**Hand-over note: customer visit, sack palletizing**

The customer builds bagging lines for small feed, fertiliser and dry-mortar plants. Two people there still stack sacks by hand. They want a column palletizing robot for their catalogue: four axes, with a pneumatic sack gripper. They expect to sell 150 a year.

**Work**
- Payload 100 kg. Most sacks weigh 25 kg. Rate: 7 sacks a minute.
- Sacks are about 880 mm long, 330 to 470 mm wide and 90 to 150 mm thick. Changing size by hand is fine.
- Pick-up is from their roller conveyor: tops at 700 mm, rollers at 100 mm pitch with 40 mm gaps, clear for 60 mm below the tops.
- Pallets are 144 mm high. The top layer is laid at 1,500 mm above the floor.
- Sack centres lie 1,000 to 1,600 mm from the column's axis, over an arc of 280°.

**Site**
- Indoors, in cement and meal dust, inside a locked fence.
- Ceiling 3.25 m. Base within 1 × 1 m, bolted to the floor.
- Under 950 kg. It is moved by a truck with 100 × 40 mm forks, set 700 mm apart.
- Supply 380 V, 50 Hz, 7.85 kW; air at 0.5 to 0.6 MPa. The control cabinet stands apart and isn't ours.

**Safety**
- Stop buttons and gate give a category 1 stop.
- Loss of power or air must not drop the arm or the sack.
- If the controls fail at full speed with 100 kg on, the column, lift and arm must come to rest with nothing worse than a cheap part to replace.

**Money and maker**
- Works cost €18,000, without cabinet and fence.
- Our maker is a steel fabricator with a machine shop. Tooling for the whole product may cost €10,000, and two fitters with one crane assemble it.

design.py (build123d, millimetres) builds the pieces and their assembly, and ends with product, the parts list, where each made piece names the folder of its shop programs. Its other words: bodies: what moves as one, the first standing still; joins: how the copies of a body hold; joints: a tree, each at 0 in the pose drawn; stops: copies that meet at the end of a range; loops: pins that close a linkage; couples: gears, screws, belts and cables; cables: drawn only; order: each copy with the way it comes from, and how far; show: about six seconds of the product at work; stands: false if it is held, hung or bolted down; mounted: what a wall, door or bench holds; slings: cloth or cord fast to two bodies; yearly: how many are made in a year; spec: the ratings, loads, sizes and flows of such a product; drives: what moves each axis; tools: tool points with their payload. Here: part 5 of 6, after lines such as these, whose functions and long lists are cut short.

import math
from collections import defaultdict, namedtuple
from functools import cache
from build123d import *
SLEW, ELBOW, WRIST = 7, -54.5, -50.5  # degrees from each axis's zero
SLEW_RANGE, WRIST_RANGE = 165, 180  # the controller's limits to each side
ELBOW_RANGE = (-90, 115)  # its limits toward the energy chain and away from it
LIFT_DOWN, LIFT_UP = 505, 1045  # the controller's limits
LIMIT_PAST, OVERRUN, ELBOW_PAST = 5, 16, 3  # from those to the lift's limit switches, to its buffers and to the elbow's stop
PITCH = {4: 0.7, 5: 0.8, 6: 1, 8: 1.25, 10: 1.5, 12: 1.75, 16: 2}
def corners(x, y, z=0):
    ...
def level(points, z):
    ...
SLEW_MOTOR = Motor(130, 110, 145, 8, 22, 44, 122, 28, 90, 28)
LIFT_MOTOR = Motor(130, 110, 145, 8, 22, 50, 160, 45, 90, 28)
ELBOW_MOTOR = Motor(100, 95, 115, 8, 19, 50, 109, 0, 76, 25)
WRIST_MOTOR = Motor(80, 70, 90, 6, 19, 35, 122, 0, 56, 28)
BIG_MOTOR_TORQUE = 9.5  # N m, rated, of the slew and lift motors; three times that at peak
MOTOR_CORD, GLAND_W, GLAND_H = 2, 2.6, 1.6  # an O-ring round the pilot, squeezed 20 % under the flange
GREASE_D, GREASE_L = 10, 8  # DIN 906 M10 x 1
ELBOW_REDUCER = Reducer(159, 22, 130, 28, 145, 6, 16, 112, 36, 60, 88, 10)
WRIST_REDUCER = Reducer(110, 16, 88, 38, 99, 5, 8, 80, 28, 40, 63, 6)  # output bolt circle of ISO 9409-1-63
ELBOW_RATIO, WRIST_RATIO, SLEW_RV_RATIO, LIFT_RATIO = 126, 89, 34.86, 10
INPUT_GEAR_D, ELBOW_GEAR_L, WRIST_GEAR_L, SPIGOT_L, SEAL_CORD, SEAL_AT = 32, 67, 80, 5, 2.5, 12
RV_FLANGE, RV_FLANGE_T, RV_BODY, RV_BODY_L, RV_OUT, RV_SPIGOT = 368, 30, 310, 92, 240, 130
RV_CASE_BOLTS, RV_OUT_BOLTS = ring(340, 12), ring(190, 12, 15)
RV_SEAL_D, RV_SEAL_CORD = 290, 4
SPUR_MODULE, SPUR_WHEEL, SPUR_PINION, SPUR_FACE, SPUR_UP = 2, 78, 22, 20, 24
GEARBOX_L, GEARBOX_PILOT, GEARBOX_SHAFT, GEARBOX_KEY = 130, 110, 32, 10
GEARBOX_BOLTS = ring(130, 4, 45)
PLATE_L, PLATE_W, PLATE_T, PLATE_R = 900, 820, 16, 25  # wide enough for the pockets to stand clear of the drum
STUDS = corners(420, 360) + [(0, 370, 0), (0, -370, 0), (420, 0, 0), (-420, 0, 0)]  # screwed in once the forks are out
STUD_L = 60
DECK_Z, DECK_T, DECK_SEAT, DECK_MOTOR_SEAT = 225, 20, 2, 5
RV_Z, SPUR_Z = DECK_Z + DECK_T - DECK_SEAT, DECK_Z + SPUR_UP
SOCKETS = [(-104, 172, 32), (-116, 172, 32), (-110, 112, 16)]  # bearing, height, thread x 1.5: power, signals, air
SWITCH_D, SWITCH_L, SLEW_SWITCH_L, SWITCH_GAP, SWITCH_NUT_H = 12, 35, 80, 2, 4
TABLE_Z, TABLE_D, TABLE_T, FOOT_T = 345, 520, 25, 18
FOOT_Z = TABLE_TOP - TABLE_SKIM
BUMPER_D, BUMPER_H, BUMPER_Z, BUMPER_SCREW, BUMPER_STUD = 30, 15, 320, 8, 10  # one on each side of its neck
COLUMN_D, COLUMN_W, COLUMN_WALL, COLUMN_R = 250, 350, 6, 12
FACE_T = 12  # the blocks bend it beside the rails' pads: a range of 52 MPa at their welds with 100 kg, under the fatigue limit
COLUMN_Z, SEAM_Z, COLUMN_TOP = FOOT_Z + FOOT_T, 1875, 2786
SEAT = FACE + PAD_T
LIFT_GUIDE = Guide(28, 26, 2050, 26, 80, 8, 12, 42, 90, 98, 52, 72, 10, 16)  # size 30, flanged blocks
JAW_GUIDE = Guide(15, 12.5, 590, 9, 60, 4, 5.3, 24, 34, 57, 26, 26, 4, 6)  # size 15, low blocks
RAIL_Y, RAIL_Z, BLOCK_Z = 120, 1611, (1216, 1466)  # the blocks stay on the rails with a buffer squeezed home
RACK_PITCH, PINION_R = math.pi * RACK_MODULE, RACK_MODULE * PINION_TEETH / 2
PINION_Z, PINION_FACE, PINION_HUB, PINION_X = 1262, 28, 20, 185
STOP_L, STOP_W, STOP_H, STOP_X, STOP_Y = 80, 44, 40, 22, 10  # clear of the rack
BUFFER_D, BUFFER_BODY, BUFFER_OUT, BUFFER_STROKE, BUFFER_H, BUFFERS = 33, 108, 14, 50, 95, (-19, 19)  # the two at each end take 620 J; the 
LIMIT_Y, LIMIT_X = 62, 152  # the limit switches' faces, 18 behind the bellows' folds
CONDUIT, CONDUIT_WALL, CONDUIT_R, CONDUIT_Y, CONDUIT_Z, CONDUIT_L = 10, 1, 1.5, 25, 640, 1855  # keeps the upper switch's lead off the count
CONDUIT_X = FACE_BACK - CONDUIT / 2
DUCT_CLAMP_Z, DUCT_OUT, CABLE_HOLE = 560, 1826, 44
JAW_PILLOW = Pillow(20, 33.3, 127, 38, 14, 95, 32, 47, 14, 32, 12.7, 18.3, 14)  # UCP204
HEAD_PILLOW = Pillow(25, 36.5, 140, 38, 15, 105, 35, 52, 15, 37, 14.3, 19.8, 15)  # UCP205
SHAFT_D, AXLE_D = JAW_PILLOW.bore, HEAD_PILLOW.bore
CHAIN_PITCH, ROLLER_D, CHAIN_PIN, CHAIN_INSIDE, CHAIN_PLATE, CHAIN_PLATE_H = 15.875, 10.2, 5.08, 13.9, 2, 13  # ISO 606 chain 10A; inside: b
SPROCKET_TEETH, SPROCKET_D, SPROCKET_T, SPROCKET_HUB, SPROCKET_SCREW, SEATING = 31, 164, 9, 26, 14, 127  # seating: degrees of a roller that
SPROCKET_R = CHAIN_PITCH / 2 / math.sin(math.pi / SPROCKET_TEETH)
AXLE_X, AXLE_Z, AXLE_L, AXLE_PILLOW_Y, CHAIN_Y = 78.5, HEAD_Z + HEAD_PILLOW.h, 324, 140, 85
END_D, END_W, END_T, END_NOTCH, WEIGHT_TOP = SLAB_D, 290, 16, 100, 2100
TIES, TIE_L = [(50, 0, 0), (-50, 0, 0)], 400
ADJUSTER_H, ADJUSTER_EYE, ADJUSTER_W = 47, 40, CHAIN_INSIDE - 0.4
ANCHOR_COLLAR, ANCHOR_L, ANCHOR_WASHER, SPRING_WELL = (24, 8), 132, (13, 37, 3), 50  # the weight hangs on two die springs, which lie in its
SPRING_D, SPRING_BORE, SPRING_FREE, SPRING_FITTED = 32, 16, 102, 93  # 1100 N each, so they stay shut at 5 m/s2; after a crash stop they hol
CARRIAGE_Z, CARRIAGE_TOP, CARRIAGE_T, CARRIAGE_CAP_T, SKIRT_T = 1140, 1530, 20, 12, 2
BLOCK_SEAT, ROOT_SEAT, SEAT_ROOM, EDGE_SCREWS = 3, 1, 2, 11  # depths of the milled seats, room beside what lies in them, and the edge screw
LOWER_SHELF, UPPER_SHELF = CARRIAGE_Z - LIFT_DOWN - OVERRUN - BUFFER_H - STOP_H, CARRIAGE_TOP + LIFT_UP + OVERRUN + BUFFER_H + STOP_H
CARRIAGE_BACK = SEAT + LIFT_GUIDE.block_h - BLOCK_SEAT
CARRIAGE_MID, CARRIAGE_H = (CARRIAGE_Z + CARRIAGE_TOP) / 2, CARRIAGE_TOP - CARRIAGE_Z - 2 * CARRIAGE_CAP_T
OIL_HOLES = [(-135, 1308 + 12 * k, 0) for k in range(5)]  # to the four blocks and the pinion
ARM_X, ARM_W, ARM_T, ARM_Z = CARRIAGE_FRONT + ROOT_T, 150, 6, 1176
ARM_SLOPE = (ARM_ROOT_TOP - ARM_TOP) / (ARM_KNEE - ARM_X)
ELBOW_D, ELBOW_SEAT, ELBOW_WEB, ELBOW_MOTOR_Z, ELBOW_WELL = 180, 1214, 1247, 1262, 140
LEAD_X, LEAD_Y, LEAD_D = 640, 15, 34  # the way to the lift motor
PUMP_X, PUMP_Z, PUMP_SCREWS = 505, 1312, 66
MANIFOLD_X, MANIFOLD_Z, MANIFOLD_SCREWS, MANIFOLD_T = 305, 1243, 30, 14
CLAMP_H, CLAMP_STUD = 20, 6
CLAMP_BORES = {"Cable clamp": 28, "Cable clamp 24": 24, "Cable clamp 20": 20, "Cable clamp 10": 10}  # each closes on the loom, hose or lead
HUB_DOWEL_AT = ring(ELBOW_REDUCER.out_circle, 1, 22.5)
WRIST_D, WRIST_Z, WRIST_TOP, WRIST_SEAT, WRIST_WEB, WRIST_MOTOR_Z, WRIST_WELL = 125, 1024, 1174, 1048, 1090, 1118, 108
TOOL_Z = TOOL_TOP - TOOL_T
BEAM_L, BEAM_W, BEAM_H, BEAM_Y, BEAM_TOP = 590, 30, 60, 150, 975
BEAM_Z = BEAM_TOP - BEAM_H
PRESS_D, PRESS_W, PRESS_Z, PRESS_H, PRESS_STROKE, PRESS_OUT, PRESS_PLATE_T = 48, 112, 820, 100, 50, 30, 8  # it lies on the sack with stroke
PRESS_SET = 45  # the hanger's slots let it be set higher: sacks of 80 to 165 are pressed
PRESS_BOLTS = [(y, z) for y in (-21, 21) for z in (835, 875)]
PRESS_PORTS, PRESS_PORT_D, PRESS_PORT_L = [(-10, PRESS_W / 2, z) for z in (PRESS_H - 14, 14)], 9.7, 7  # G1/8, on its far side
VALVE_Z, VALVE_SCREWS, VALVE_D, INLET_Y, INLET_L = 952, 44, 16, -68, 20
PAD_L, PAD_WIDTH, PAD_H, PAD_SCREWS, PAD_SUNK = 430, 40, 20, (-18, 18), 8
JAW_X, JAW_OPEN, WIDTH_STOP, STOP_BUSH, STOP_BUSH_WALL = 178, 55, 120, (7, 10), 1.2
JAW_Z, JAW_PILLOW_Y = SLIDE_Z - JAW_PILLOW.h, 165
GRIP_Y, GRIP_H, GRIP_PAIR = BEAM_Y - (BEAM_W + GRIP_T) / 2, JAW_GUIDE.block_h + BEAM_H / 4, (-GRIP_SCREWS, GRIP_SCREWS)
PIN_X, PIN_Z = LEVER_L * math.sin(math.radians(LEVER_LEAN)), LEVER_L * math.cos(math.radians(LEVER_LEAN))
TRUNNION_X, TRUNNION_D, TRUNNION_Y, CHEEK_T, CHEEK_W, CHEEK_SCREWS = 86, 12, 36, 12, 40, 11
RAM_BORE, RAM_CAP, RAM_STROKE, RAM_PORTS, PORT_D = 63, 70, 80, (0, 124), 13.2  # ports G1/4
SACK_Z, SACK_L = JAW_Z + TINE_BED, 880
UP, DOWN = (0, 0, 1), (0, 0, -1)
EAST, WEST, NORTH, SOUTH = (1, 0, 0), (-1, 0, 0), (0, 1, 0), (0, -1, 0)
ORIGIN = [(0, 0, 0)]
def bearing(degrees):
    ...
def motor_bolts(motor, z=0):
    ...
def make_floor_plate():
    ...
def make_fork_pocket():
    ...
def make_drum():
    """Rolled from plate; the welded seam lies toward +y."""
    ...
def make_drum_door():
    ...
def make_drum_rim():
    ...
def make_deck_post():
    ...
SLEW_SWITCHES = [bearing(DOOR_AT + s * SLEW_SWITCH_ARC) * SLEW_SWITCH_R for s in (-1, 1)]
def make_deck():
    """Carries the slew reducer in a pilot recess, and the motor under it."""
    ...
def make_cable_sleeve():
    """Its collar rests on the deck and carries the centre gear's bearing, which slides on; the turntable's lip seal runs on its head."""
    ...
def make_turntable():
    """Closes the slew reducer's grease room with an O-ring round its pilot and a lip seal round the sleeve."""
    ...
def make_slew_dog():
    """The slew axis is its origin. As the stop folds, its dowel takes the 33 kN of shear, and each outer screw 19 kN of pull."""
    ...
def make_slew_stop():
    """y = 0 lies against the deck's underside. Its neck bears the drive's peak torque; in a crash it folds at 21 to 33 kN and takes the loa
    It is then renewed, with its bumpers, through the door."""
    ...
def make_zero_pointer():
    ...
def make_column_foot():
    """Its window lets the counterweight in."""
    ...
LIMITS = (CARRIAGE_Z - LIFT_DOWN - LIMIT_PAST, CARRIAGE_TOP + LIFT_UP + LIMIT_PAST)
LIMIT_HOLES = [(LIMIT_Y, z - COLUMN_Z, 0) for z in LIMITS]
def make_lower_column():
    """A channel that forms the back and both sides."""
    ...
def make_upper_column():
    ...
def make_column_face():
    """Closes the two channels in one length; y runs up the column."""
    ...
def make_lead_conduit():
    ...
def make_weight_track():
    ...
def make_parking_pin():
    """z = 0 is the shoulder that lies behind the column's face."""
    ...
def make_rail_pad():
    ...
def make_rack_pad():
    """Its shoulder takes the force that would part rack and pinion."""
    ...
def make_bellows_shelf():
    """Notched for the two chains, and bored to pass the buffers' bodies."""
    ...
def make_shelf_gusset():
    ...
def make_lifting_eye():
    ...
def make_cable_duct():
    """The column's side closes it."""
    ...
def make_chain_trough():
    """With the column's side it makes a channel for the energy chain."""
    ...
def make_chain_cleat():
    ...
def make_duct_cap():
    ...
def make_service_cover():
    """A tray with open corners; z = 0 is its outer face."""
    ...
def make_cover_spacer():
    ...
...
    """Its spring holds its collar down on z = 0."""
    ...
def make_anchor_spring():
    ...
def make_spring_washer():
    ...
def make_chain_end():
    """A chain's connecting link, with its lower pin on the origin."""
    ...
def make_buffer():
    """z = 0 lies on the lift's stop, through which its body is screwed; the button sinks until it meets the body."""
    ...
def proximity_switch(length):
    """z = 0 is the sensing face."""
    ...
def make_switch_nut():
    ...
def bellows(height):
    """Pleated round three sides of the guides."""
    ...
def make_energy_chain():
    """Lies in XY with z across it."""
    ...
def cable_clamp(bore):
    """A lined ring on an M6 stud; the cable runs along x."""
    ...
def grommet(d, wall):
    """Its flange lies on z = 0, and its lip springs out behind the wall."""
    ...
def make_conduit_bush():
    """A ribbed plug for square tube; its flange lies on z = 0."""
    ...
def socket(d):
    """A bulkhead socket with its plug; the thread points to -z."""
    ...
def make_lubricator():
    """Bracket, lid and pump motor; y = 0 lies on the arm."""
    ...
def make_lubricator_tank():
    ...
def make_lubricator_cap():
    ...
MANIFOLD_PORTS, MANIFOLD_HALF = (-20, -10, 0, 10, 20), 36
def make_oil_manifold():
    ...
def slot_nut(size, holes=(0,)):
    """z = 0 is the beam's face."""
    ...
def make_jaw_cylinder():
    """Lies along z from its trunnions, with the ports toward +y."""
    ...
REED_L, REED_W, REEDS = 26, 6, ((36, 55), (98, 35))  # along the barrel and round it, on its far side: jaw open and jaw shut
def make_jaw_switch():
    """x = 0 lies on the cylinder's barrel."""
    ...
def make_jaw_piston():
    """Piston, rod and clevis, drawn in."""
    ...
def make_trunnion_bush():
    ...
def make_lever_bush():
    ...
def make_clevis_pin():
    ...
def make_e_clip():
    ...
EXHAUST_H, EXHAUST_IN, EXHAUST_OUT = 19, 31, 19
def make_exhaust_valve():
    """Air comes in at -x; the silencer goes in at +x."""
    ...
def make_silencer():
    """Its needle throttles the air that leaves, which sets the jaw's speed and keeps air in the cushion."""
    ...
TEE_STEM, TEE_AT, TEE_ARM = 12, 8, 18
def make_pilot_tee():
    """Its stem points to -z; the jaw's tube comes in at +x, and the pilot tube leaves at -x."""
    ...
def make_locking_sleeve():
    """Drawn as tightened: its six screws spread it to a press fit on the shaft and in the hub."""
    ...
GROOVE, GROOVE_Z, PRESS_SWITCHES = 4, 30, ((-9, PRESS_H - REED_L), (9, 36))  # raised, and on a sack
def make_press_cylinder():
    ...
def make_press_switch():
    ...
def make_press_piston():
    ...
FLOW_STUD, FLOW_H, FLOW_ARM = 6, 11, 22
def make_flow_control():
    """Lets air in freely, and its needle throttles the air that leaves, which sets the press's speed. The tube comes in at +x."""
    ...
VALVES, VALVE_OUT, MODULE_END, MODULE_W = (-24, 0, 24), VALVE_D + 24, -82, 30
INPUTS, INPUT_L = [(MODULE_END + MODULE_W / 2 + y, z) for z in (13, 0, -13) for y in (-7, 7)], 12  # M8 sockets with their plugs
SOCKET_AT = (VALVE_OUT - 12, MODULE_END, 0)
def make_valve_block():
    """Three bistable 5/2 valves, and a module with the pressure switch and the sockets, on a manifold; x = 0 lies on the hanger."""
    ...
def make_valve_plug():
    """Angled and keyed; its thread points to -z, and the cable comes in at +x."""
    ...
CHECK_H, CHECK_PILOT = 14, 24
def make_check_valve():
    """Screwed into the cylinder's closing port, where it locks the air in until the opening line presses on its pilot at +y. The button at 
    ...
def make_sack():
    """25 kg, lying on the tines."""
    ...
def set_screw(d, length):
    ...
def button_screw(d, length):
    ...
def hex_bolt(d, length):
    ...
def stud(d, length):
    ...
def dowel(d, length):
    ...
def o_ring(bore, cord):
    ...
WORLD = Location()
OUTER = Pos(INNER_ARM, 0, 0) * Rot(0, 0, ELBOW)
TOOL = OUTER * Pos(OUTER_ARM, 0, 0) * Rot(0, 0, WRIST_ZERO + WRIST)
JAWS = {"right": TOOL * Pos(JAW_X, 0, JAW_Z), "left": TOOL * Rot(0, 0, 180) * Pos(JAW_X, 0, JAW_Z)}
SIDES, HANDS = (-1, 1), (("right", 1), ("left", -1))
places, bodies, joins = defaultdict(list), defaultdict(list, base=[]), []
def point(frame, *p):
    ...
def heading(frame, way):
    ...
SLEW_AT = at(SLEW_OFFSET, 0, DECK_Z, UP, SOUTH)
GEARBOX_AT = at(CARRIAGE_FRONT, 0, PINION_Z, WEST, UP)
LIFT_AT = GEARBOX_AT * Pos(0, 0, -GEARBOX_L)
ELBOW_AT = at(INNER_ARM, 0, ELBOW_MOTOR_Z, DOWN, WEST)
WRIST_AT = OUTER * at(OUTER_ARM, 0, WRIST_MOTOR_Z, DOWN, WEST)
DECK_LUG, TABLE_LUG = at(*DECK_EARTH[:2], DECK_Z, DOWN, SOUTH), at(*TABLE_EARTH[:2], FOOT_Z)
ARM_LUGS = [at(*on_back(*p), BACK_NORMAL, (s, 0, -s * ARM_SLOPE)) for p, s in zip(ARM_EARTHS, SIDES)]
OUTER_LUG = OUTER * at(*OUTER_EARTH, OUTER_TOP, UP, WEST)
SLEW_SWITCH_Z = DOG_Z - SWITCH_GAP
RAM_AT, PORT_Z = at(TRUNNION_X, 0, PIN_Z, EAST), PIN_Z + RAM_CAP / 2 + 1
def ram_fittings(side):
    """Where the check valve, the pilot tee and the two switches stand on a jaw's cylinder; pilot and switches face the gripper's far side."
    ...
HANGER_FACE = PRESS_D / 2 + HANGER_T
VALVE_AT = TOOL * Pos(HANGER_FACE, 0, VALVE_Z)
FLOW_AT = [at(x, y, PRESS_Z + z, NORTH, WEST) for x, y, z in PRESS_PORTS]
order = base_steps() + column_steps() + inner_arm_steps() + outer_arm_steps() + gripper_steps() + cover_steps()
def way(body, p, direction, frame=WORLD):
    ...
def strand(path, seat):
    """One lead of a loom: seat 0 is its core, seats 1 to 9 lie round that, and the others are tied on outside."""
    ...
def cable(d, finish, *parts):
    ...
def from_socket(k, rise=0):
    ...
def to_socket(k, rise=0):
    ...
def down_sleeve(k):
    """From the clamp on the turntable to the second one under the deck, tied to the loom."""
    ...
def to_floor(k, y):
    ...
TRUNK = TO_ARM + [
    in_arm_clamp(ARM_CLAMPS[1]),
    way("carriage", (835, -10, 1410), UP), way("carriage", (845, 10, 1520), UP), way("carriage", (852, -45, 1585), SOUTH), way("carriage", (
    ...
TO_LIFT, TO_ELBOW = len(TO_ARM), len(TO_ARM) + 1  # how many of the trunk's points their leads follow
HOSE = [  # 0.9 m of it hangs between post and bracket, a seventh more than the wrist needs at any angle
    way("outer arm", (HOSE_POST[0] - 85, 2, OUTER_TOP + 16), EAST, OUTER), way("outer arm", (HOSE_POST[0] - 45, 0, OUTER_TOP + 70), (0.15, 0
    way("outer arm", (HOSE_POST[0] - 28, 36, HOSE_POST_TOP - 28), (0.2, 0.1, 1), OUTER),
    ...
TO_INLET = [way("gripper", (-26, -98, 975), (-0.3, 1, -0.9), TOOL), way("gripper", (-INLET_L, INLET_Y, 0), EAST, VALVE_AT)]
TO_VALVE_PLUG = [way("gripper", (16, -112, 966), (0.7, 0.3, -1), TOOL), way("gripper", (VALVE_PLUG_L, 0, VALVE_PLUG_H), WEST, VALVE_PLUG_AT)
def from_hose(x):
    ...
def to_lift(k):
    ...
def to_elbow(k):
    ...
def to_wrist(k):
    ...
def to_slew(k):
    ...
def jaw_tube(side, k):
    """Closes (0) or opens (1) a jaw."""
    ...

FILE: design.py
def pilot_tube(side):
    (check, tee, _), frame = ram_fittings(side), JAWS[side]
    return [way(f"{side} barrel", (-TEE_ARM, 0, TEE_AT), WEST, frame * tee), way(f"{side} barrel", (TRUNNION_X + 42, dict(HANDS)[side] * 55, PORT_Z + 13), WEST, frame),
            way(f"{side} barrel", (0, CHECK_PILOT, CHECK_H / 2), SOUTH, frame * check)]


def into_input(k):
    return [way("gripper", (VALVE_OUT + INPUT_L, *INPUTS[k]), WEST, VALVE_AT)]


def jaw_lead(side, k):
    s, switch = dict(HANDS)[side], JAWS[side] * ram_fittings(side)[2][k]
    path = [way(f"{side} barrel", (REED_W - 2, 0, -REED_L / 2), DOWN, switch), *[way(f"{side} barrel", (REED_W - 2, 0, 10 - REEDS[1][0]), DOWN, switch)] * k,
            way("gripper", (s * 165, 45 + 5 * k, 975), (-s, 0, 0.2), TOOL)]
    if s < 0:  # over the hanger
        path.append(way("gripper", (HANGER_X, 28 + 5 * k, TOOL_Z - 6), EAST, TOOL))
    return path + [way("gripper", (104 + 4 * k + 4 * (1 - s), -15, 982), (0, -1, -0.2), TOOL)] + into_input(k + 1 - s)


def press_lead(k):
    x, z = PRESS_SWITCHES[k]
    return [way("press body", (x, GROOVE / 2 - PRESS_W / 2, PRESS_Z + height), UP, TOOL) for height in sorted({z + REED_L, PRESS_H})] + [
        way("press body", (x, -80, PRESS_Z + PRESS_H + 8), (0.2, -1, -0.6), TOOL), way("gripper", (HANGER_FACE, -102 + 5 * k, 908), EAST, TOOL),
        way("gripper", (104 + 4 * k, -85, 926), (0, 1, 0.8), TOOL)] + into_input(4 + k)

def press_tube(k):
    y = VALVES[2] + 12
    return [way("gripper", (HANGER_FACE + VALVE_D + 12, y - 2, VALVE_Z + 12 - 24 * k), NORTH, TOOL), way("gripper", (45, 100 + 10 * k, 935 - 20 * k), (-0.6, 0.3, -0.6), TOOL),
            way("press body", (-30, 110, 912 - 66 * k), (-1, 0, -0.1 - 0.4 * k), TOOL), way("press body", (-54, 89, 908 - 71 * k), SOUTH, TOOL),
            way("press body", (FLOW_ARM, 0, FLOW_H), WEST, TOOL * FLOW_AT[k])]


def limit_lead(k):
    conduit = [way("column", (CONDUIT_X, CONDUIT_Y, z), DOWN) for z in (CONDUIT_Z + CONDUIT_L + 5, CONDUIT_Z - 5)]
    return [way("column", (LIMIT_X - SWITCH_L, LIMIT_Y, LIMITS[k]), WEST), way("column", (LIMIT_X - SWITCH_L - 12, LIMIT_Y, LIMITS[k] - 12), DOWN), *conduit * k,
            way("column", (85, 120 + 8 * k, COLUMN_Z + 75), (-0.4, 0.6, -1)), *down_sleeve(k), *to_socket(1, 6)]


def slew_lead(k):
    """Round under the deck, away from the motor."""
    p, z = SLEW_SWITCHES[k], 190 + 5 * k
    return [way("base", (p.X, p.Y, SLEW_SWITCH_Z - SLEW_SWITCH_L), DOWN), *[way("base", bearing(a) * r + (0, 0, z), bearing(a + 90)) for a, r in ((95, 205), (145, 232), (190, 240))],
            way("base", (-175, -160, z - 8), (1, -1, 0)), *to_socket(1, 2)]


def into_lug(body, lug):
    return [way(body, (21, 0, 3.2), WEST, lug)]


def from_lug(body, lug):
    return [way(body, (21, 0, 3.2), EAST, lug)]


def oil_tube(k):
    """To the lower near block, the pinion, the two far blocks, and the upper near block."""
    (y, z, _), low, high = OIL_HOLES[k], BLOCK_Z[0] + LIFT_GUIDE.block_l / 2, BLOCK_Z[1] - LIFT_GUIDE.block_l / 2
    end = [(168, -RAIL_Y, low), (158, 0, PINION_Z + 44), (168, RAIL_Y, low), (168, RAIL_Y, high), (168, -RAIL_Y, high)][k]
    return [way("carriage", (MANIFOLD_X + MANIFOLD_PORTS[k], -ARM_W / 2 - MANIFOLD_T / 2, MANIFOLD_Z + 20), UP), way("carriage", (ARM_X + 15, y, z), WEST),
            way("carriage", (CARRIAGE_BACK + BLOCK_SEAT, y, z), WEST), *[way("carriage", (CARRIAGE_BACK - 4, across, z), NORTH) for across in (-110, end[1] - 20) if 0 < k < 4],
            way("carriage", end, UP if end[2] == high else DOWN)]


def lift_chain(y):
    return [way("carriage", (2 * AXLE_X, y, CARRIAGE_TOP + ADJUSTER_EYE + CHAIN_PITCH), UP), way("column", (2 * AXLE_X, y, AXLE_Z), UP),
            *[way("column", (AXLE_X + SPROCKET_R * b.X, y, AXLE_Z + SPROCKET_R * b.Y), (-b.Y, 0, b.X)) for b in map(bearing, (45, 90, 135))],
            way("column", (0, y, AXLE_Z), DOWN), way("weight", (0, y, WEIGHT_TOP + ADJUSTER_EYE + CHAIN_PITCH), DOWN)]


BLACK, YELLOW, EARTH = "black rubber", "#e8c400 plastic", "#7fb22e plastic"
cables = [
    cable(18, BLACK, to_floor(0, -50)), cable(14, BLACK, to_floor(1, -90)), cable(8, BLACK, to_floor(2, -70)),
    cable(9, BLACK, to_slew(0)), cable(6, BLACK, to_slew(1)),
    cable(10, BLACK, from_socket(0), strand(TRUNK, 0)[:TO_LIFT], to_lift(0)),
    cable(6, BLACK, from_socket(1), strand(TRUNK, 1)[:TO_LIFT], to_lift(1)),
    cable(8, BLACK, from_socket(0, 4), strand(TRUNK, 2)[:TO_ELBOW], to_elbow(0)),
    cable(6, BLACK, from_socket(1, 4), strand(TRUNK, 3)[:TO_ELBOW], to_elbow(1)),
    cable(8, BLACK, from_socket(0, 8), strand(TRUNK, 4), to_wrist(0)),
    cable(6, BLACK, from_socket(1, 8), strand(TRUNK, 5), to_wrist(1)),
    cable(7, BLACK, from_socket(1, -4), strand(TRUNK, 6), HOSE[:1]),
    cable(4.5, EARTH, from_socket(0, -4), strand(TRUNK, 7)[:TO_LIFT], [way("carriage", on_back(600, -24) + BACK_NORMAL * 6, (1, 0.15, -ARM_SLOPE))], into_lug("carriage", ARM_LUGS[0])),
    cable(4.5, EARTH, from_lug("carriage", ARM_LUGS[1]), strand(TRUNK, 7)[TO_LIFT:], into_lug("outer arm", OUTER_LUG)),
    cable(8, BLACK, from_socket(2), strand(TRUNK, 8), HOSE[:1]),
    cable(24, "#d2b498 plastic", HOSE),
    cable(8, YELLOW, from_hose(-5), TO_INLET), cable(7, YELLOW, from_hose(5), TO_VALVE_PLUG),
    cable(4.5, EARTH, from_lug("base", DECK_LUG), to_socket(0, 11)),
    cable(4.5, EARTH, from_lug("column", TABLE_LUG), [way("column", (50, -115, FOOT_Z + 22), (1, 0.4, 0.2)), way("column", (80, -20, FOOT_Z + 28), NORTH),
                                                    way("column", (45, 160, FOOT_Z + 22), WEST)], down_sleeve(2), to_socket(0, -11)),
    *[cable(8, YELLOW, jaw_tube(side, k)) for side in JAWS for k in (0, 1)],
    *[cable(4, YELLOW, pilot_tube(side)) for side in JAWS],
    *[cable(3, BLACK, jaw_lead(side, k)) for side in JAWS for k in (0, 1)],
    *[cable(3, BLACK, press_lead(k)) for k in (0, 1)],
    *[cable(6, YELLOW, press_tube(k)) for k in (0, 1)],
    *[cable(4, BLACK, limit_lead(k)) for k in (0, 1)],
    *[cable(4, BLACK, slew_lead(k)) for k in (0, 1)],
    cable(4, BLACK, from_socket(1, -8), strand(TRUNK, 9)[:TO_LIFT], [way("carriage", (PUMP_X - 30, -ARM_W / 2 - 20, PUMP_Z + 66), DOWN)]),
    cable(4, "white plastic", [way("carriage", (PUMP_X - 58, -ARM_W / 2 - 46, PUMP_Z + 6), WEST), way("carriage", (MANIFOLD_X + MANIFOLD_HALF + 12, -ARM_W / 2 - MANIFOLD_T / 2, MANIFOLD_Z), WEST)]),
    *[cable(4, "white plastic", oil_tube(k)) for k in range(len(OIL_HOLES))],
    *[cable(7, "blackened steel", lift_chain(s * CHAIN_Y + k * 8.2)) for s in SIDES for k in SIDES],
]

# ================================================================ pieces
GREY, INK, CHROME_YELLOW, RED = "#cbd5de paint", "#1b1b1d paint", "#f2b200 paint", "#d01f3c paint"
STEEL, S355, ALUMINIUM = "mild steel S235", "structural steel S355", "aluminium 6061-T6"


def made(material, finish, *names):
    return {name: {"folder": name.lower().replace(" ", "_"), "material": material, "finish": finish} for name in names}


def bought(name, finish, grams, material="steel", threads=(), **more):
    return {"bought": name, "material": material, "finish": finish, "grams": grams, **({"threads": list(threads)} if threads else {}), **more}


def threads(points, d, depth, way, male=False, pitch=None):
    return [{"male": male, "d": d, "pitch": pitch or PITCH[d], "from": list(p), "to": list(Vector(p) + Vector(way) * depth)} for p in points]


def servo_pieces(name, sold_as, grams):
    return {f"{name} {part}": bought(f"{sold_as}, thermal protector", "steel" if part == "rotor" else INK, g) for part, g in zip(("motor", "rotor", "encoder", "brake"), grams)}


def cycloid_pieces(name, sold_as, unit, grams, first=0):
    return {f"{name} reducer case": bought(sold_as, "blackened steel", grams[0]),
            f"{name} reducer output": bought(sold_as, "blackened steel", grams[1], threads=threads(output_bolts(unit, -unit.out_l)[first:], unit.out_screw, 2 * unit.out_screw + 2, UP)),
            f"{name} input gear": bought(sold_as, "steel", grams[2], threads=threads([(-INPUT_GEAR_D / 2, 0, SET_SCREW_AT)], 6, 6.5, EAST))}


def pillow_pieces(name, sold_as, unit, grams):
    return {f"{name} block": bought(sold_as, "#3a3c3e paint", grams[0], "cast iron"),
            f"{name} insert": bought(sold_as, "steel", grams[1], threads=threads([(0, unit.collar / 2, unit.screw)], 6, 6, SOUTH))}


def block_threads(guide):
    return threads(corners(guide.bolt_l / 2, guide.bolt_w / 2, guide.block_h), guide.bolt, guide.thread, DOWN)


SLEW_RV, GEARBOX = "hollow cycloidal reducer RV-200C 34.86:1", "planetary gearbox 115 10:1"
PUMP, RAM, PRESS = "electric oil lubricator 24 V 20 W", "air cylinder 63 x 80, front trunnion, end cushions, rear end lock 2140 N, two reed switches 24 V", "guided air cylinder 32 x 50, two reed switches 24 V"
THIN_BEARING = "ball bearing 6813-2RS C3 65 x 85 x 10"
G14, G18 = 1.337, 0.907  # the pitches of G1/4 and G1/8
STANDARDS = {"Screw M": "ISO4762", "Bolt M": "ISO4017", "Button screw M": "ISO7380", "Set screw M": "ISO4026", "Nut M": "ISO4032", "Lock nut M": "ISO7040", "Washer M": "ISO7089", "Dowel": "ISO2338"}
pieces = {
    **made(STEEL, "#6e6d6a paint", "Floor plate"),
    **made(STEEL, INK, "Fork pocket", "Drum", "Drum door", "Drum rim", "Deck", "Deck post", "Turntable", "Column foot", "Weight slab", "Upper weight slab", "Weight end", "Jaw lever"),
    **made(STEEL, GREY, "Lower column", "Upper column", "Column face", "Rail pad", "Rack pad", "Weight track", "Lead conduit", "Bellows shelf", "Shelf gusset", "Lifting eye", "Cable duct", "Chain trough", "Chain cleat", "Head plate", "Jack lug",
           "Sprocket guard", "Lift stop", "Arm root", "Arm near side", "Arm far side", "Arm floor", "Arm back", "Arm rib", "Motor cover", "Chain boom", "Hub cover", "Outer arm tube", "Cable post", "Post cap"),
    **made(S355, GREY, "Elbow housing", "Elbow hub", "Wrist housing"),
    **made(STEEL, "zinc steel", "Cable sleeve", "Cover spacer", "Carriage plate", "Carriage cap", "Carriage skirt", "Striker", "Stop bush", "Beam end"),
    **made(STEEL, CHROME_YELLOW, "Duct cap", "Service cover", "Hose post", "Post foot", "Hose bracket"),
    "Hose post cap": {"folder": "post_cap", "material": STEEL, "finish": CHROME_YELLOW},
    **made(S355, RED, "Swing arm"),
    **made(S355, INK, "Lever boss", "Slew dog", "Slew stop"),
    **made(S355, "blackened steel", "Elbow stop", "Elbow stop pin"),
    **made("hardened shaft steel", "blackened steel", "Sprocket axle", "Jaw shaft"),
    **made("steel C45", "blackened steel", "Clevis pin", "Parking pin"),
    **made("acetal (POM)", "white plastic", "Weight shoe", "Press pad"),
    **made(ALUMINIUM, "aluminium", "Zero pointer", "Tool plate", "Frame wall", "Press hanger", "Slide plate", "Trunnion cheek", "Width clamp", "Upper bar", "Lower bar", "Tine"),
    **made("aluminium 6063-T6", "aluminium", "Beam"),
    **servo_pieces("Slew", "AC servo motor 130, 2 kW 380 V, 9.5 N m, 24 V brake 13.7 N m, absolute encoder", (4800, 2100, 300, 1200)),
    **servo_pieces("Lift", "AC servo motor 130, 3 kW 380 V, 9.5 N m, 24 V brake 16 N m, absolute encoder", (6800, 3000, 300, 1600)),
    **servo_pieces("Elbow", "AC servo motor 100, 1.5 kW 380 V, 4.8 N m, absolute encoder", (3100, 1300, 200)),
    **servo_pieces("Wrist", "AC servo motor 80, 0.75 kW 380 V, 2.4 N m, absolute encoder", (1700, 800, 120)),
    "Slew reducer case": bought(SLEW_RV, "blackened steel", 24000),
    "Slew reducer output": bought(SLEW_RV, "blackened steel", 27000, threads=threads(level(RV_OUT_BOLTS, TABLE_Z - RV_Z), 12, 26, DOWN)),
    "Slew centre gear": bought(SLEW_RV, "steel", 4000),
    "Inner race": bought(THIN_BEARING, "steel", 60), "Outer race": bought(THIN_BEARING, "steel", 70),
    "Lip seal": bought("shaft seal DIN 3760 A 65 x 80 x 8", BLACK, 18, "rubber NBR"),
    "Sleeve bush": bought("cable bush for a bore of 56", "black plastic", 7, "LDPE"),
    "Slew bumper": bought("polyurethane buffer 30 x 15, M8 stud", "#c9cf7a plastic", 22, "TPU", threads(ORIGIN, BUMPER_SCREW, BUMPER_STUD, DOWN, True)),
    "Diamond pin": bought("diamond locating pin 10 x 20, shank p6, hardened and ground", "blackened steel", 10),
    "Grease plug": bought("taper plug DIN 906 M10 x 1", "zinc steel", 4, threads=threads(ORIGIN, GREASE_D, GREASE_L, DOWN, True, 1)),
    "Earth lug": bought("ring cable lug M6, 4 mm2, earth", "tin", 2, "copper"),
    "Slew pinion": bought("spur gear m2 z22, hardened", "steel", 250, threads=threads([(-SPUR_HUB / 2, 0, SET_SCREW_AT)], 6, 7, EAST)),
    **cycloid_pieces("Elbow", "cycloidal reducer RV-42N 126:1", ELBOW_REDUCER, (2100, 4200, 220)),
    **cycloid_pieces("Wrist", "cycloidal reducer size 110, 89:1", WRIST_REDUCER, (800, 2200, 380), 1),
    "Lift gearbox": bought(GEARBOX, "aluminium", 4800, threads=threads(GEARBOX_BOLTS, 8, 14, DOWN) + threads(motor_bolts(LIFT_MOTOR, -GEARBOX_L), 8, 18, UP)),
    "Lift gearbox output": bought(GEARBOX, "steel", 2300),
    "Lift gearbox input": bought(GEARBOX, "steel", 550),
    "Lift pinion": bought("spur gear m3 z25, hardened", "blackened steel", 1000, threads=threads([(-PINION_HUB_D / 2, 0, SET_SCREW_AT)], 8, 11.5, EAST)),
    "Rack": bought("gear rack m3 30 x 30, hardened", "blackened steel", 10700),
    "Lift rail": bought("profile rail HGR30", "steel", 9100),
    "Lift block": bought("guide block HGW30CC", "steel", 1090, threads=block_threads(LIFT_GUIDE)),
    "Jaw rail": bought("profile rail EGR15", "steel", 720),
    "Jaw block": bought("guide block EGH15CA", "steel", 150, threads=block_threads(JAW_GUIDE)),
    **pillow_pieces("Pillow", "pillow block bearing UCP204", JAW_PILLOW, (500, 160)),
    **pillow_pieces("Head pillow", "pillow block bearing UCP205", HEAD_PILLOW, (600, 200)),
    "Sprocket": bought("sprocket 10A z31, bore 25", "zinc steel", 1450, threads=[t for way in (WEST, NORTH) for t in threads([Vector(way) * AXLE_D / 2 + (0, 0, SPROCKET_SCREW)], 6, 12, way)]),
    "Roller chain end": bought("roller chain 10A-1, 137 links, with a connecting link at each end", "blackened steel", 18),
    "Chain adjuster": bought("chain anchor bolt 10A M12", "blackened steel", 80, threads=threads([(0, 0, 25)], 12, 39, DOWN, True)),
    "Weight anchor": bought("chain anchor bolt 10A M12 x 132 with collar", "blackened steel", 190, threads=threads([(0, 0, -ANCHOR_L)], 12, 45, UP, True)),
    "Anchor spring": bought(f"die spring ISO 10243 {SPRING_D} x {SPRING_FREE} free, heavy, 122 N/mm", RED, 230, "spring steel"),
    "Spring washer": bought("large washer ISO 7093 M12", "zinc steel", 22),
    "Buffer": bought("hydraulic buffer M33 x 1.5, stroke 50, 310 J", "blackened steel", 540, threads=threads([(0, 0, BUFFER_OUT)], BUFFER_D, BUFFER_BODY, DOWN, True, 1.5)),
    **{name: bought(f"inductive proximity switch M12 x {length}, 24 V PNP", "nickel", grams, "brass", threads(ORIGIN, SWITCH_D, length, DOWN, True, 1))
       for name, length, grams in (("Proximity switch", SWITCH_L, 18), ("Slew switch", SLEW_SWITCH_L, 34))},
    "Switch nut": bought("sensor lock nut M12 x 1", "nickel", 4, "brass", threads(ORIGIN, SWITCH_D, SWITCH_NUT_H, UP, pitch=1)),
    "Supply socket": bought("circular connector M32 with plug, 19 poles and earth, 500 V 16 A", "black plastic", 180, "zinc", threads(ORIGIN, SOCKETS[0][2], 12, DOWN, True, 1.5)),
    "Signal socket": bought("circular connector M32 with plug, 35 poles, 24 V 5 A", "black plastic", 180, "zinc", threads(ORIGIN, SOCKETS[1][2], 12, DOWN, True, 1.5)),
    "Air coupling": bought("bulkhead air coupling M16", "blackened steel", 90, "brass", threads(ORIGIN, 16, 12, DOWN, True, 1.5)),
    "Lower bellows": bought("pleated way cover 350 x 63, lower", "#222223 fabric", 450, "fabric"),
    "Upper bellows": bought("pleated way cover 350 x 63, upper", "#222223 fabric", 800, "fabric"),
    "Energy chain": bought("energy chain 45 x 75, 28 links", "#2c2c31 plastic", 600, "PA6", flexible=True),
    **{f"{name} grommet": bought(f"rubber grommet for a hole of {d}", BLACK, grams, "rubber EPDM")
       for name, d, grams in (("Column", CABLE_HOLE, 6), ("Arm", LEAD_D, 4))},
    "Conduit bush": bought("ribbed cable bush for square tube 10 x 1", "black plastic", 0.5, "LDPE"),
    **{name: bought(f"lined pipe clamp {bore - 3} to {bore}, M6 stud", "zinc steel", grams, threads=threads(ORIGIN, 6, CLAMP_STUD, DOWN, True))
       for (name, bore), grams in zip(CLAMP_BORES.items(), (25, 23, 21, 16))},
    "Lubricator": bought(PUMP, "black plastic", 1200, "aluminium"),
    "Lubricator tank": bought(PUMP, "#5a2418 plastic", 170, "PC"),
    "Lubricator cap": bought(PUMP, YELLOW, 12, "PP"),
    "Oil manifold": bought("oil metering manifold, 5 outlets", "brass", 160, "brass"),
    "Slot nut M4": bought("T-slot nut 8, M4", "zinc steel", 11, threads=threads([(0, 0, -0.6)], 4, 8.2, DOWN)),
    "Slot nut M6": bought("T-slot nut 8, M6", "zinc steel", 10, threads=threads([(0, 0, -0.6)], 6, 8.2, DOWN)),
    "Double slot nut": bought("T-slot nut 8, 2 x M6", "zinc steel", 21, threads=threads([(x, 0, -0.6) for x in GRIP_PAIR], 6, 8.2, DOWN)),
    "Jaw cylinder": bought(RAM, "stainless steel", 1100, "aluminium", threads([(0, RAM_CAP / 2 + 1, z) for z in RAM_PORTS], PORT_D, 11, SOUTH, pitch=G14)),
    "Jaw piston": bought(RAM, "chrome", 520),
    "Jaw switch": bought(RAM, "black plastic", 3, "PA6"),
    "Trunnion bush": bought("flanged plain bush 12 x 14 x 12, PTFE-lined", "bronze", 5),
    "Lever bush": bought("plain bush 10 x 12 x 12, PTFE-lined", "bronze", 3),
    "Check valve": bought("pilot-operated check valve G1/4 with manual bleed", "nickel", 45, "brass", threads(ORIGIN, PORT_D, 9, DOWN, True, G14) + threads([(0, 0, CHECK_H)], PORT_D, 10, DOWN, pitch=G14)),
    "Pilot tee": bought("push-in stem tee 8, 8 and 4", "black plastic", 8, "PA6"),
    "Exhaust valve": bought("quick exhaust valve G1/4", "black plastic", 70, "aluminium", threads(ORIGIN, PORT_D, 9, DOWN, True, G14) + threads([(EXHAUST_OUT, 0, EXHAUST_H)], PORT_D, 9, WEST, pitch=G14)),
    "Silencer": bought("throttling silencer G1/4, needle and lock nut", "brass", 24, "brass", threads(ORIGIN, PORT_D, 7, DOWN, True, G14)),
    "Locking sleeve": bought("keyless locking assembly 20 x 38, 170 N m", "steel", 130),
    "Press cylinder": bought(PRESS, "aluminium", 1150, "aluminium", threads([(PRESS_D / 2, y, z - PRESS_Z) for y, z in PRESS_BOLTS], 8, 16, WEST)
                             + threads(PRESS_PORTS, PRESS_PORT_D, PRESS_PORT_L, SOUTH, pitch=G18)),
    "Flow control": bought("one-way flow control elbow G1/8 for 6 mm tube, meter-out, needle and lock nut", "nickel", 18, "brass", threads(ORIGIN, PRESS_PORT_D, FLOW_STUD, DOWN, True, G18)),
    "Press piston": bought(PRESS, "steel", 750, threads=threads([(0, y, -PRESS_OUT) for y in PAD_SCREWS], 6, PRESS_PLATE_T, DOWN)),
    "Press switch": bought(PRESS, "copper", 2, "brass"),
    "Valve block": bought("valve terminal 24 V, IO-Link, three bistable 5/2 valves 3 W, pressure switch, six inputs", "#303236 plastic", 520, "aluminium", threads([SOCKET_AT], 12, 8, NORTH, pitch=1)),
    "Valve plug": bought("angled plug M12, 5 poles, 24 V 4 A", "black plastic", 18, "zinc", threads(ORIGIN, 12, 7, DOWN, True, 1)),
    "Key 6x6x45": bought("parallel key DIN 6885 A 6x6x45", "steel", 12),
    "Sack": bought("woven sack, filled", "#dcdbe4 fabric", 25000, "fabric", prop=True),
    "Slew O-ring": {"bought": "ORING 286x4"}, "Elbow O-ring": {"bought": "ORING 125.5x2.5"}, "Wrist O-ring": {"bought": "ORING 83.5x2.5"},
    "Turntable O-ring": {"bought": f"ORING {RV_SPIGOT}x{MOTOR_CORD}"},
    **{f"{name} motor O-ring": {"bought": f"ORING {motor.pilot}x{MOTOR_CORD}"} for name, motor in (("Slew", SLEW_MOTOR), ("Elbow", ELBOW_MOTOR), ("Wrist", WRIST_MOTOR))},
    "Levelling stud": {"bought": f"ISO4026 M16x{STUD_L}", "finish": "zinc steel"}, "Tie rod": {"bought": f"ROD M16x{TIE_L}"}, "E-clip": {"bought": "DIN6799 8"},
    **{name: {"bought": f"{standard} {name.split()[-1]}", "finish": "zinc steel" if name.endswith("M16") else "blackened steel"}
       for name in places for kind, standard in STANDARDS.items() if name.startswith(kind)},
}
for name, holes, d, depth, pitch in (("Floor plate", STUDS, 16, PLATE_T, None), ("Carriage cap", CAP_ADJUSTERS, 12, CARRIAGE_CAP_T, None),
                                     ("Deck", SLEW_SWITCHES, SWITCH_D, DECK_T, 1), ("Column face", LIMIT_HOLES, SWITCH_D, FACE_T, 1)):
    pieces[name]["threads"] = threads(holes, d, depth, UP, pitch=pitch)
pieces["Lift stop"]["threads"] = threads(BUFFER_HOLES, BUFFER_D, STOP_H, SOUTH, pitch=1.5)


# ================================================================ motion
def joint(name, kind, on, moves, frame, p, axis, span=None, **more):
    return {"name": name, "type": kind, "on": on, "moves": moves, "at": point(frame, *p), "axis": heading(frame, axis), **({"range": span} if span else {}), **more}


def spindle(name, on, frame, p=(0, 0, 0), axis=UP):
    return joint(name, "hinge", on, name, frame, p, axis)


WIDTH_RANGE = [WIDTH_STOP + (STOP_BUSH[0] + JAW_GUIDE.block_l) / 2 - JAW_X, (BEAM_L - JAW_GUIDE.block_l) / 2 - JAW_X]
LOWEST, HIGHEST = -LIFT_DOWN - OVERRUN, LIFT_UP + OVERRUN  # from buffer to buffer; the controller stays OVERRUN inside each
JAWS_OPEN = {f"{side} jaw": JAW_OPEN for side in JAWS}
joints = [
    joint("slew", "hinge", "base", "column", WORLD, (0, 0, RV_Z + 70), UP, [-SLEW_RANGE - SLEW, SLEW_RANGE - SLEW]),
    joint("lift", "slide", "column", "carriage", WORLD, (SEAT + 13, 0, CARRIAGE_MID), UP, [LOWEST, HIGHEST]),
    joint("elbow", "hinge", "carriage", "outer arm", OUTER, (0, 0, ELBOW_SEAT), UP, [limit - ELBOW for limit in ELBOW_RANGE]),
    joint("wrist", "hinge", "outer arm", "gripper", TOOL, (0, 0, WRIST_SEAT), UP, [-WRIST_RANGE - WRIST, WRIST_RANGE - WRIST]),
    joint("press height", "slide", "gripper", "press body", TOOL, (PRESS_D / 2, 0, PRESS_BOLTS[1][1]), UP, [0, PRESS_SET], holds_by=["Press cylinder-1", "Press hanger-1"]),
    joint("press", "slide", "press body", "press", TOOL, (0, 0, PRESS_Z), UP, [PRESS_OUT - PRESS_STROKE, PRESS_OUT]),
    joint("weight", "slide", "column", "weight", WORLD, (0, 0, WEIGHT_TOP), UP, [-HIGHEST, -LOWEST]),
    joint("sack", "slide", "gripper", "sack", TOOL, (0, 0, SACK_Z), DOWN, [0, 1100], loose=True, after=JAWS_OPEN),
    spindle("centre gear", "base", WORLD, (0, 0, SPUR_Z)), spindle("slew rotor", "base", SLEW_AT), spindle("head axle", "column", WORLD, (AXLE_X, 0, AXLE_Z), NORTH),
    spindle("pinion", "carriage", GEARBOX_AT, axis=DOWN), spindle("lift rotor", "carriage", LIFT_AT, axis=DOWN),
    spindle("elbow rotor", "carriage", ELBOW_AT, axis=DOWN), spindle("wrist rotor", "outer arm", WRIST_AT, axis=DOWN),
]
for k, (side, frame) in enumerate(JAWS.items(), 1):
    joints += [
        joint(f"{side} width", "slide", "gripper", f"{side} slide", frame, (0, 0, BEAM_Z - JAW_Z), EAST, WIDTH_RANGE, holds_by=[f"Width clamp-{2 * k - 1}", f"Beam-{k}"]),
        joint(f"{side} jaw", "hinge", f"{side} slide", f"{side} jaw", frame, (0, 0, 0), SOUTH, [0, JAW_OPEN]),
        joint(f"{side} barrel", "hinge", f"{side} slide", f"{side} barrel", frame, (TRUNNION_X, 0, PIN_Z), SOUTH, [-3, 8]),
        joint(f"{side} rod", "slide", f"{side} barrel", f"{side} rod", frame, (TRUNNION_X, 0, PIN_Z), WEST, [-1, RAM_STROKE - 1]),
    ]
couples = [
    {"follows": "centre gear", "drive": "slew", "ratio": SLEW_RV_RATIO, "between": ["Slew centre gear-1", "Slew reducer output-1"], "unit": True},
    {"follows": "slew rotor", "drive": "centre gear", "ratio": -SPUR_WHEEL / SPUR_PINION, "between": ["Slew pinion-1", "Slew centre gear-1"]},
    {"follows": "pinion", "drive": "lift", "ratio": math.degrees(1 / PINION_R), "between": ["Lift pinion-1", "Rack-1"]},
    {"follows": "lift rotor", "drive": "pinion", "ratio": LIFT_RATIO, "between": ["Lift gearbox input-1", "Lift gearbox output-1"], "unit": True},
    {"follows": "weight", "drive": "lift", "ratio": -1, "cable": True},
    {"follows": "elbow rotor", "drive": "elbow", "ratio": ELBOW_RATIO, "between": ["Elbow input gear-1", "Elbow reducer output-1"], "unit": True},
    {"follows": "wrist rotor", "drive": "wrist", "ratio": WRIST_RATIO, "between": ["Wrist input gear-1", "Wrist reducer output-1"], "unit": True},
]
SLEW_EFFICIENCY, LIFT_EFFICIENCY = 0.8, 0.9
SLEW_TORQUE = round(BIG_MOTOR_TORQUE * SLEW_RV_RATIO * SPUR_WHEEL / SPUR_PINION * SLEW_EFFICIENCY)
LIFT_FORCE = round(BIG_MOTOR_TORQUE * 1000 * LIFT_RATIO / PINION_R * LIFT_EFFICIENCY)
drives = [
    {"joint": "slew", "by": ["Slew motor-1", "Slew rotor-1"], "rated": SLEW_TORQUE, "peak": 3 * SLEW_TORQUE, "speed": 95, "brake": True},
    {"joint": "lift", "by": ["Lift motor-1", "Lift rotor-1"], "rated": LIFT_FORCE, "peak": 3 * LIFT_FORCE, "speed": 1100, "brake": True},
    {"joint": "elbow", "by": ["Elbow motor-1", "Elbow rotor-1"], "rated": 410, "peak": 1030, "speed": 120},  # the reducer's limits
    {"joint": "wrist", "by": ["Wrist motor-1", "Wrist rotor-1"], "rated": 120, "peak": 240, "speed": 200},  # the reducer's limits
    {"joint": "press", "by": ["Press cylinder-1", "Press piston-1"], "rated": 300, "peak": 360, "speed": 150},  # at 0.5 and 0.6 MPa
    *[{"joint": f"{side} jaw", "by": [f"Jaw cylinder-{k + 1}", f"Jaw piston-{k + 1}"], "rated": 120, "peak": 144, "speed": 140} for k, side in enumerate(JAWS)],  # shut, at 0.5 and 0.6 MPa
]


CARRY, SET_DOWN = 500, -140


def lift(height):
    """The chains turn the idler axle as the carriage rises."""
    return {"lift": height, "head axle": -math.degrees(height / SPROCKET_R)}


if __name__ == "__main__":
    assembly = Compound(children=[
        *[place * make_floor_plate() for place in places["Floor plate"]],  # Floor plate
        *[place * make_drum() for place in places["Drum"]],  # Drum
        *[place * make_fork_pocket() for place in places["Fork pocket"]],  # Fork pocket
        *[place * make_deck_post() for place in places["Deck post"]],  # Deck post
        *[place * make_deck() for place in places["Deck"]],  # Deck
        *[place * make_drum_rim() for place in places["Drum rim"]],  # Drum rim
        *[place * make_cable_sleeve() for place in places["Cable sleeve"]],  # Cable sleeve
        *[place * make_inner_race() for place in places["Inner race"]],  # Inner race
        *[place * make_outer_race() for place in places["Outer race"]],  # Outer race
        *[place * make_slew_centre_gear() for place in places["Slew centre gear"]],  # Slew centre gear
        *[place * o_ring(286, RV_SEAL_CORD) for place in places["Slew O-ring"]],  # Slew O-ring
        *[place * make_slew_reducer_case() for place in places["Slew reducer case"]],  # Slew reducer case
        *[place * make_slew_reducer_output() for place in places["Slew reducer output"]],  # Slew reducer output
        *[place * stator(SLEW_MOTOR) for place in places["Slew motor"]],  # Slew motor
        *[place * encoder(SLEW_MOTOR) for place in places["Slew encoder"]],  # Slew encoder
        *[place * brake(SLEW_MOTOR) for place in places["Slew brake"]],  # Slew brake
        *[place * rotor(SLEW_MOTOR) for place in places["Slew rotor"]],  # Slew rotor
        *[place * o_ring(SLEW_MOTOR.pilot, MOTOR_CORD) for place in places["Slew motor O-ring"]],  # Slew motor O-ring
        *[place * make_slew_pinion() for place in places["Slew pinion"]],  # Slew pinion
        *[place * make_grease_plug() for place in places["Grease plug"]],  # Grease plug
        *[place * make_sleeve_bush() for place in places["Sleeve bush"]],  # Sleeve bush
        *[place * make_earth_lug() for place in places["Earth lug"]],  # Earth lug
        *[place * cable_clamp(CLAMP_BORES["Cable clamp"]) for place in places["Cable clamp"]],  # Cable clamp

        *[place * cable_clamp(CLAMP_BORES["Cable clamp 24"]) for place in places["Cable clamp 24"]],  # Cable clamp 24
        *[place * cable_clamp(CLAMP_BORES["Cable clamp 20"]) for place in places["Cable clamp 20"]],  # Cable clamp 20
        *[place * cable_clamp(CLAMP_BORES["Cable clamp 10"]) for place in places["Cable clamp 10"]],  # Cable clamp 10
        *[place * proximity_switch(SWITCH_L) for place in places["Proximity switch"]],  # Proximity switch
        *[place * proximity_switch(SLEW_SWITCH_L) for place in places["Slew switch"]],  # Slew switch
        *[place * make_switch_nut() for place in places["Switch nut"]],  # Switch nut
        *[place * make_slew_stop() for place in places["Slew stop"]],  # Slew stop
        *[place * set_screw(16, STUD_L) for place in places["Levelling stud"]],  # Levelling stud
        *[place * socket(SOCKETS[0][2]) for place in places["Supply socket"]],  # Supply socket
        *[place * socket(SOCKETS[1][2]) for place in places["Signal socket"]],  # Signal socket
        *[place * socket(SOCKETS[2][2]) for place in places["Air coupling"]],  # Air coupling
        *[place * make_drum_door() for place in places["Drum door"]],  # Drum door
        *[place * make_turntable() for place in places["Turntable"]],  # Turntable
        *[place * o_ring(RV_SPIGOT, MOTOR_CORD) for place in places["Turntable O-ring"]],  # Turntable O-ring
        *[place * make_slew_dog() for place in places["Slew dog"]],  # Slew dog
        *[place * make_slew_bumper() for place in places["Slew bumper"]],  # Slew bumper
        *[place * make_lip_seal() for place in places["Lip seal"]],  # Lip seal
        *[place * make_diamond_pin() for place in places["Diamond pin"]],  # Diamond pin
        *[place * make_column_foot() for place in places["Column foot"]],  # Column foot
        *[place * make_lower_column() for place in places["Lower column"]],  # Lower column
        *[place * make_cable_duct() for place in places["Cable duct"]],  # Cable duct
        *[place * make_upper_column() for place in places["Upper column"]],  # Upper column
        *[place * make_weight_track() for place in places["Weight track"]],  # Weight track
        *[place * make_column_face() for place in places["Column face"]],  # Column face
        *[place * make_lead_conduit() for place in places["Lead conduit"]],  # Lead conduit
        *[place * make_rail_pad() for place in places["Rail pad"]],  # Rail pad
        *[place * make_rack_pad() for place in places["Rack pad"]],  # Rack pad
        *[place * make_bellows_shelf() for place in places["Bellows shelf"]],  # Bellows shelf
        *[place * make_shelf_gusset() for place in places["Shelf gusset"]],  # Shelf gusset
        *[place * make_lifting_eye() for place in places["Lifting eye"]],  # Lifting eye
        *[place * make_chain_trough() for place in places["Chain trough"]],  # Chain trough
        *[place * make_chain_cleat() for place in places["Chain cleat"]],  # Chain cleat
        *[place * make_head_plate() for place in places["Head plate"]],  # Head plate
        *[place * make_jack_lug() for place in places["Jack lug"]],  # Jack lug
        *[place * make_sprocket_guard() for place in places["Sprocket guard"]],  # Sprocket guard
        *[place * make_conduit_bush() for place in places["Conduit bush"]],  # Conduit bush
        *[place * rail(LIFT_GUIDE) for place in places["Lift rail"]],  # Lift rail
        *[place * make_rack() for place in places["Rack"]],  # Rack
        *[place * guide_block(LIFT_GUIDE) for place in places["Lift block"]],  # Lift block
        *[place * make_lift_stop() for place in places["Lift stop"]],  # Lift stop
        *[place * make_buffer() for place in places["Buffer"]],  # Buffer
        *[place * make_weight_end() for place in places["Weight end"]],  # Weight end
        *[place * make_weight_slab() for place in places["Weight slab"]],  # Weight slab
        *[place * make_upper_weight_slab() for place in places["Upper weight slab"]],  # Upper weight slab
        *[place * make_weight_anchor() for place in places["Weight anchor"]],  # Weight anchor
        *[place * make_anchor_spring() for place in places["Anchor spring"]],  # Anchor spring
        *[place * make_spring_washer() for place in places["Spring washer"]],  # Spring washer
        *[place * stud(16, TIE_L) for place in places["Tie rod"]],  # Tie rod
        *[place * make_weight_shoe() for place in places["Weight shoe"]],  # Weight shoe
        *[place * make_chain_adjuster() for place in places["Chain adjuster"]],  # Chain adjuster
        *[place * make_parking_pin() for place in places["Parking pin"]],  # Parking pin
        *[place * make_chain_end() for place in places["Roller chain end"]],  # Roller chain end
        *[place * make_zero_pointer() for place in places["Zero pointer"]],  # Zero pointer
        *[place * grommet(CABLE_HOLE, COLUMN_WALL) for place in places["Column grommet"]],  # Column grommet
        *[place * make_cover_spacer() for place in places["Cover spacer"]],  # Cover spacer
        *[place * make_service_cover() for place in places["Service cover"]],  # Service cover
        *[place * make_sprocket_axle() for place in places["Sprocket axle"]],  # Sprocket axle
        *[place * make_sprocket() for place in places["Sprocket"]],  # Sprocket
        *[place * pillow_block(HEAD_PILLOW) for place in places["Head pillow block"]],  # Head pillow block
        *[place * pillow_insert(HEAD_PILLOW) for place in places["Head pillow insert"]],  # Head pillow insert
        *[place * pillow_block(JAW_PILLOW) for place in places["Pillow block"]],  # Pillow block
        *[place * pillow_insert(JAW_PILLOW) for place in places["Pillow insert"]],  # Pillow insert
        *[place * make_lift_gearbox() for place in places["Lift gearbox"]],  # Lift gearbox
        *[place * make_lift_gearbox_input() for place in places["Lift gearbox input"]],  # Lift gearbox input
        *[place * make_lift_gearbox_output() for place in places["Lift gearbox output"]],  # Lift gearbox output
        *[place * make_carriage_plate() for place in places["Carriage plate"]],  # Carriage plate
        *[place * make_striker() for place in places["Striker"]],  # Striker
        *[place * make_lift_pinion() for place in places["Lift pinion"]],  # Lift pinion
        *[place * stator(LIFT_MOTOR) for place in places["Lift motor"]],  # Lift motor
        *[place * encoder(LIFT_MOTOR) for place in places["Lift encoder"]],  # Lift encoder
        *[place * brake(LIFT_MOTOR) for place in places["Lift brake"]],  # Lift brake
        *[place * rotor(LIFT_MOTOR) for place in places["Lift rotor"]],  # Lift rotor
        *[place * make_carriage_cap() for place in places["Carriage cap"]],  # Carriage cap
        *[place * make_carriage_skirt() for place in places["Carriage skirt"]],  # Carriage skirt
        *[place * make_arm_root() for place in places["Arm root"]],  # Arm root
        *[place * make_arm_floor() for place in places["Arm floor"]],  # Arm floor
        *[place * make_arm_near_side() for place in places["Arm near side"]],  # Arm near side
        *[place * make_arm_far_side() for place in places["Arm far side"]],  # Arm far side
        *[place * make_arm_rib() for place in places["Arm rib"]],  # Arm rib
        *[place * make_elbow_housing() for place in places["Elbow housing"]],  # Elbow housing
        *[place * make_arm_back() for place in places["Arm back"]],  # Arm back
        *[place * make_chain_boom() for place in places["Chain boom"]],  # Chain boom
        *[place * reducer_case(ELBOW_REDUCER) for place in places["Elbow reducer case"]],  # Elbow reducer case
        *[place * reducer_output(ELBOW_REDUCER, HUB_DOWEL_AT) for place in places["Elbow reducer output"]],  # Elbow reducer output
        *[place * o_ring(125.5, SEAL_CORD) for place in places["Elbow O-ring"]],  # Elbow O-ring
        *[place * make_elbow_stop() for place in places["Elbow stop"]],  # Elbow stop
        *[place * stator(ELBOW_MOTOR) for place in places["Elbow motor"]],  # Elbow motor
        *[place * encoder(ELBOW_MOTOR) for place in places["Elbow encoder"]],  # Elbow encoder
        *[place * rotor(ELBOW_MOTOR) for place in places["Elbow rotor"]],  # Elbow rotor
        *[place * o_ring(ELBOW_MOTOR.pilot, MOTOR_CORD) for place in places["Elbow motor O-ring"]],  # Elbow motor O-ring
        *[place * input_gear(ELBOW_MOTOR, ELBOW_GEAR_L) for place in places["Elbow input gear"]],  # Elbow input gear
        *[place * make_motor_cover() for place in places["Motor cover"]],  # Motor cover
        *[place * make_lubricator() for place in places["Lubricator"]],  # Lubricator
        *[place * make_lubricator_tank() for place in places["Lubricator tank"]],  # Lubricator tank
        *[place * make_lubricator_cap() for place in places["Lubricator cap"]],  # Lubricator cap
        *[place * make_oil_manifold() for place in places["Oil manifold"]],  # Oil manifold
        *[place * grommet(LEAD_D, ARM_T) for place in places["Arm grommet"]],  # Arm grommet
        *[place * make_outer_arm_tube() for place in places["Outer arm tube"]],  # Outer arm tube
        *[place * make_elbow_hub() for place in places["Elbow hub"]],  # Elbow hub
        *[place * make_elbow_stop_pin() for place in places["Elbow stop pin"]],  # Elbow stop pin
        *[place * make_wrist_housing() for place in places["Wrist housing"]],  # Wrist housing
        *[place * make_cable_post() for place in places["Cable post"]],  # Cable post
        *[place * make_post_cap() for place in places["Post cap"]],  # Post cap
        *[place * make_post_foot() for place in places["Post foot"]],  # Post foot
        *[place * make_hose_post() for place in places["Hose post"]],  # Hose post
        *[place * make_post_cap() for place in places["Hose post cap"]],  # Hose post cap
        *[place * make_hub_cover() for place in places["Hub cover"]],  # Hub cover
        *[place * reducer_case(WRIST_REDUCER) for place in places["Wrist reducer case"]],  # Wrist reducer case
        *[place * reducer_output(WRIST_REDUCER) for place in places["Wrist reducer output"]],  # Wrist reducer output
        *[place * o_ring(83.5, SEAL_CORD) for place in places["Wrist O-ring"]],  # Wrist O-ring
        *[place * stator(WRIST_MOTOR) for place in places["Wrist motor"]],  # Wrist motor
        *[place * encoder(WRIST_MOTOR) for place in places["Wrist encoder"]],  # Wrist encoder
        *[place * rotor(WRIST_MOTOR) for place in places["Wrist rotor"]],  # Wrist rotor
        *[place * o_ring(WRIST_MOTOR.pilot, MOTOR_CORD) for place in places["Wrist motor O-ring"]],  # Wrist motor O-ring
        *[place * input_gear(WRIST_MOTOR, WRIST_GEAR_L) for place in places["Wrist input gear"]],  # Wrist input gear
        *[place * make_tool_plate() for place in places["Tool plate"]],  # Tool plate
        *[place * make_press_hanger() for place in places["Press hanger"]],  # Press hanger
        *[place * make_press_cylinder() for place in places["Press cylinder"]],  # Press cylinder
        *[place * make_press_piston() for place in places["Press piston"]],  # Press piston
        *[place * make_press_switch() for place in places["Press switch"]],  # Press switch
        *[place * make_flow_control() for place in places["Flow control"]],  # Flow control
        *[place * make_press_pad() for place in places["Press pad"]],  # Press pad
        *[place * make_valve_block() for place in places["Valve block"]],  # Valve block
        *[place * make_valve_plug() for place in places["Valve plug"]],  # Valve plug
        *[place * make_check_valve() for place in places["Check valve"]],  # Check valve
        *[place * make_beam() for place in places["Beam"]],  # Beam
        *[place * slot_nut(4) for place in places["Slot nut M4"]],  # Slot nut M4
        *[place * slot_nut(6) for place in places["Slot nut M6"]],  # Slot nut M6
        *[place * slot_nut(6, GRIP_PAIR) for place in places["Double slot nut"]],  # Double slot nut
        *[place * rail(JAW_GUIDE) for place in places["Jaw rail"]],  # Jaw rail
        *[place * guide_block(JAW_GUIDE) for place in places["Jaw block"]],  # Jaw block
        *[place * make_stop_bush() for place in places["Stop bush"]],  # Stop bush
        *[place * make_frame_wall() for place in places["Frame wall"]],  # Frame wall
        *[place * make_beam_end() for place in places["Beam end"]],  # Beam end
        *[place * make_hose_bracket() for place in places["Hose bracket"]],  # Hose bracket
        *[place * make_jaw_cylinder() for place in places["Jaw cylinder"]],  # Jaw cylinder
        *[place * make_jaw_piston() for place in places["Jaw piston"]],  # Jaw piston
        *[place * make_jaw_switch() for place in places["Jaw switch"]],  # Jaw switch
        *[place * make_exhaust_valve() for place in places["Exhaust valve"]],  # Exhaust valve
        *[place * make_silencer() for place in places["Silencer"]],  # Silencer
        *[place * make_pilot_tee() for place in places["Pilot tee"]],  # Pilot tee
        *[place * make_trunnion_cheek() for place in places["Trunnion cheek"]],  # Trunnion cheek
        *[place * make_trunnion_bush() for place in places["Trunnion bush"]],  # Trunnion bush
        *[place * make_slide_plate() for place in places["Slide plate"]],  # Slide plate
        *[place * make_width_clamp() for place in places["Width clamp"]],  # Width clamp
        *[place * make_lever_boss() for place in places["Lever boss"]],  # Lever boss
        *[place * make_jaw_lever() for place in places["Jaw lever"]],  # Jaw lever
        *[place * make_lever_bush() for place in places["Lever bush"]],  # Lever bush
        *[place * make_jaw_shaft() for place in places["Jaw shaft"]],  # Jaw shaft
        *[place * key(LEVER_KEY_L) for place in places["Key 6x6x45"]],  # Key 6x6x45
        *[place * make_lower_bar() for place in places["Lower bar"]],  # Lower bar
        *[place * make_tine() for place in places["Tine"]],  # Tine
        *[place * make_upper_bar() for place in places["Upper bar"]],  # Upper bar
        *[place * make_swing_arm() for place in places["Swing arm"]],  # Swing arm
        *[place * make_locking_sleeve() for place in places["Locking sleeve"]],  # Locking sleeve
        *[place * make_clevis_pin() for place in places["Clevis pin"]],  # Clevis pin
        *[place * make_e_clip() for place in places["E-clip"]],  # E-clip
        *[place * bellows(CARRIAGE_Z - LOWER_SHELF) for place in places["Lower bellows"]],  # Lower bellows
        *[place * bellows(UPPER_SHELF - CARRIAGE_TOP) for place in places["Upper bellows"]],  # Upper bellows
        *[place * make_energy_chain() for place in places["Energy chain"]],  # Energy chain
        *[place * make_duct_cap() for place in places["Duct cap"]],  # Duct cap
        *[place * make_sack() for place in places["Sack"]],  # Sack
        *[place * hex_bolt(16, 150) for place in places["Bolt M16x150"]],  # Bolt M16x150
        *[place * button_screw(6, 8) for place in places["Button screw M6x8"]],  # Button screw M6x8
        *[place * button_screw(8, 20) for place in places["Button screw M8x20"]],  # Button screw M8x20
        *[place * dowel(6, 18) for place in places["Dowel 6x18"]],  # Dowel 6x18
        *[place * dowel(8, 20) for place in places["Dowel 8x20"]],  # Dowel 8x20
        *[place * dowel(10, 20) for place in places["Dowel 10x20"]],  # Dowel 10x20
        *[place * dowel(16, 32) for place in places["Dowel 16x32"]],  # Dowel 16x32
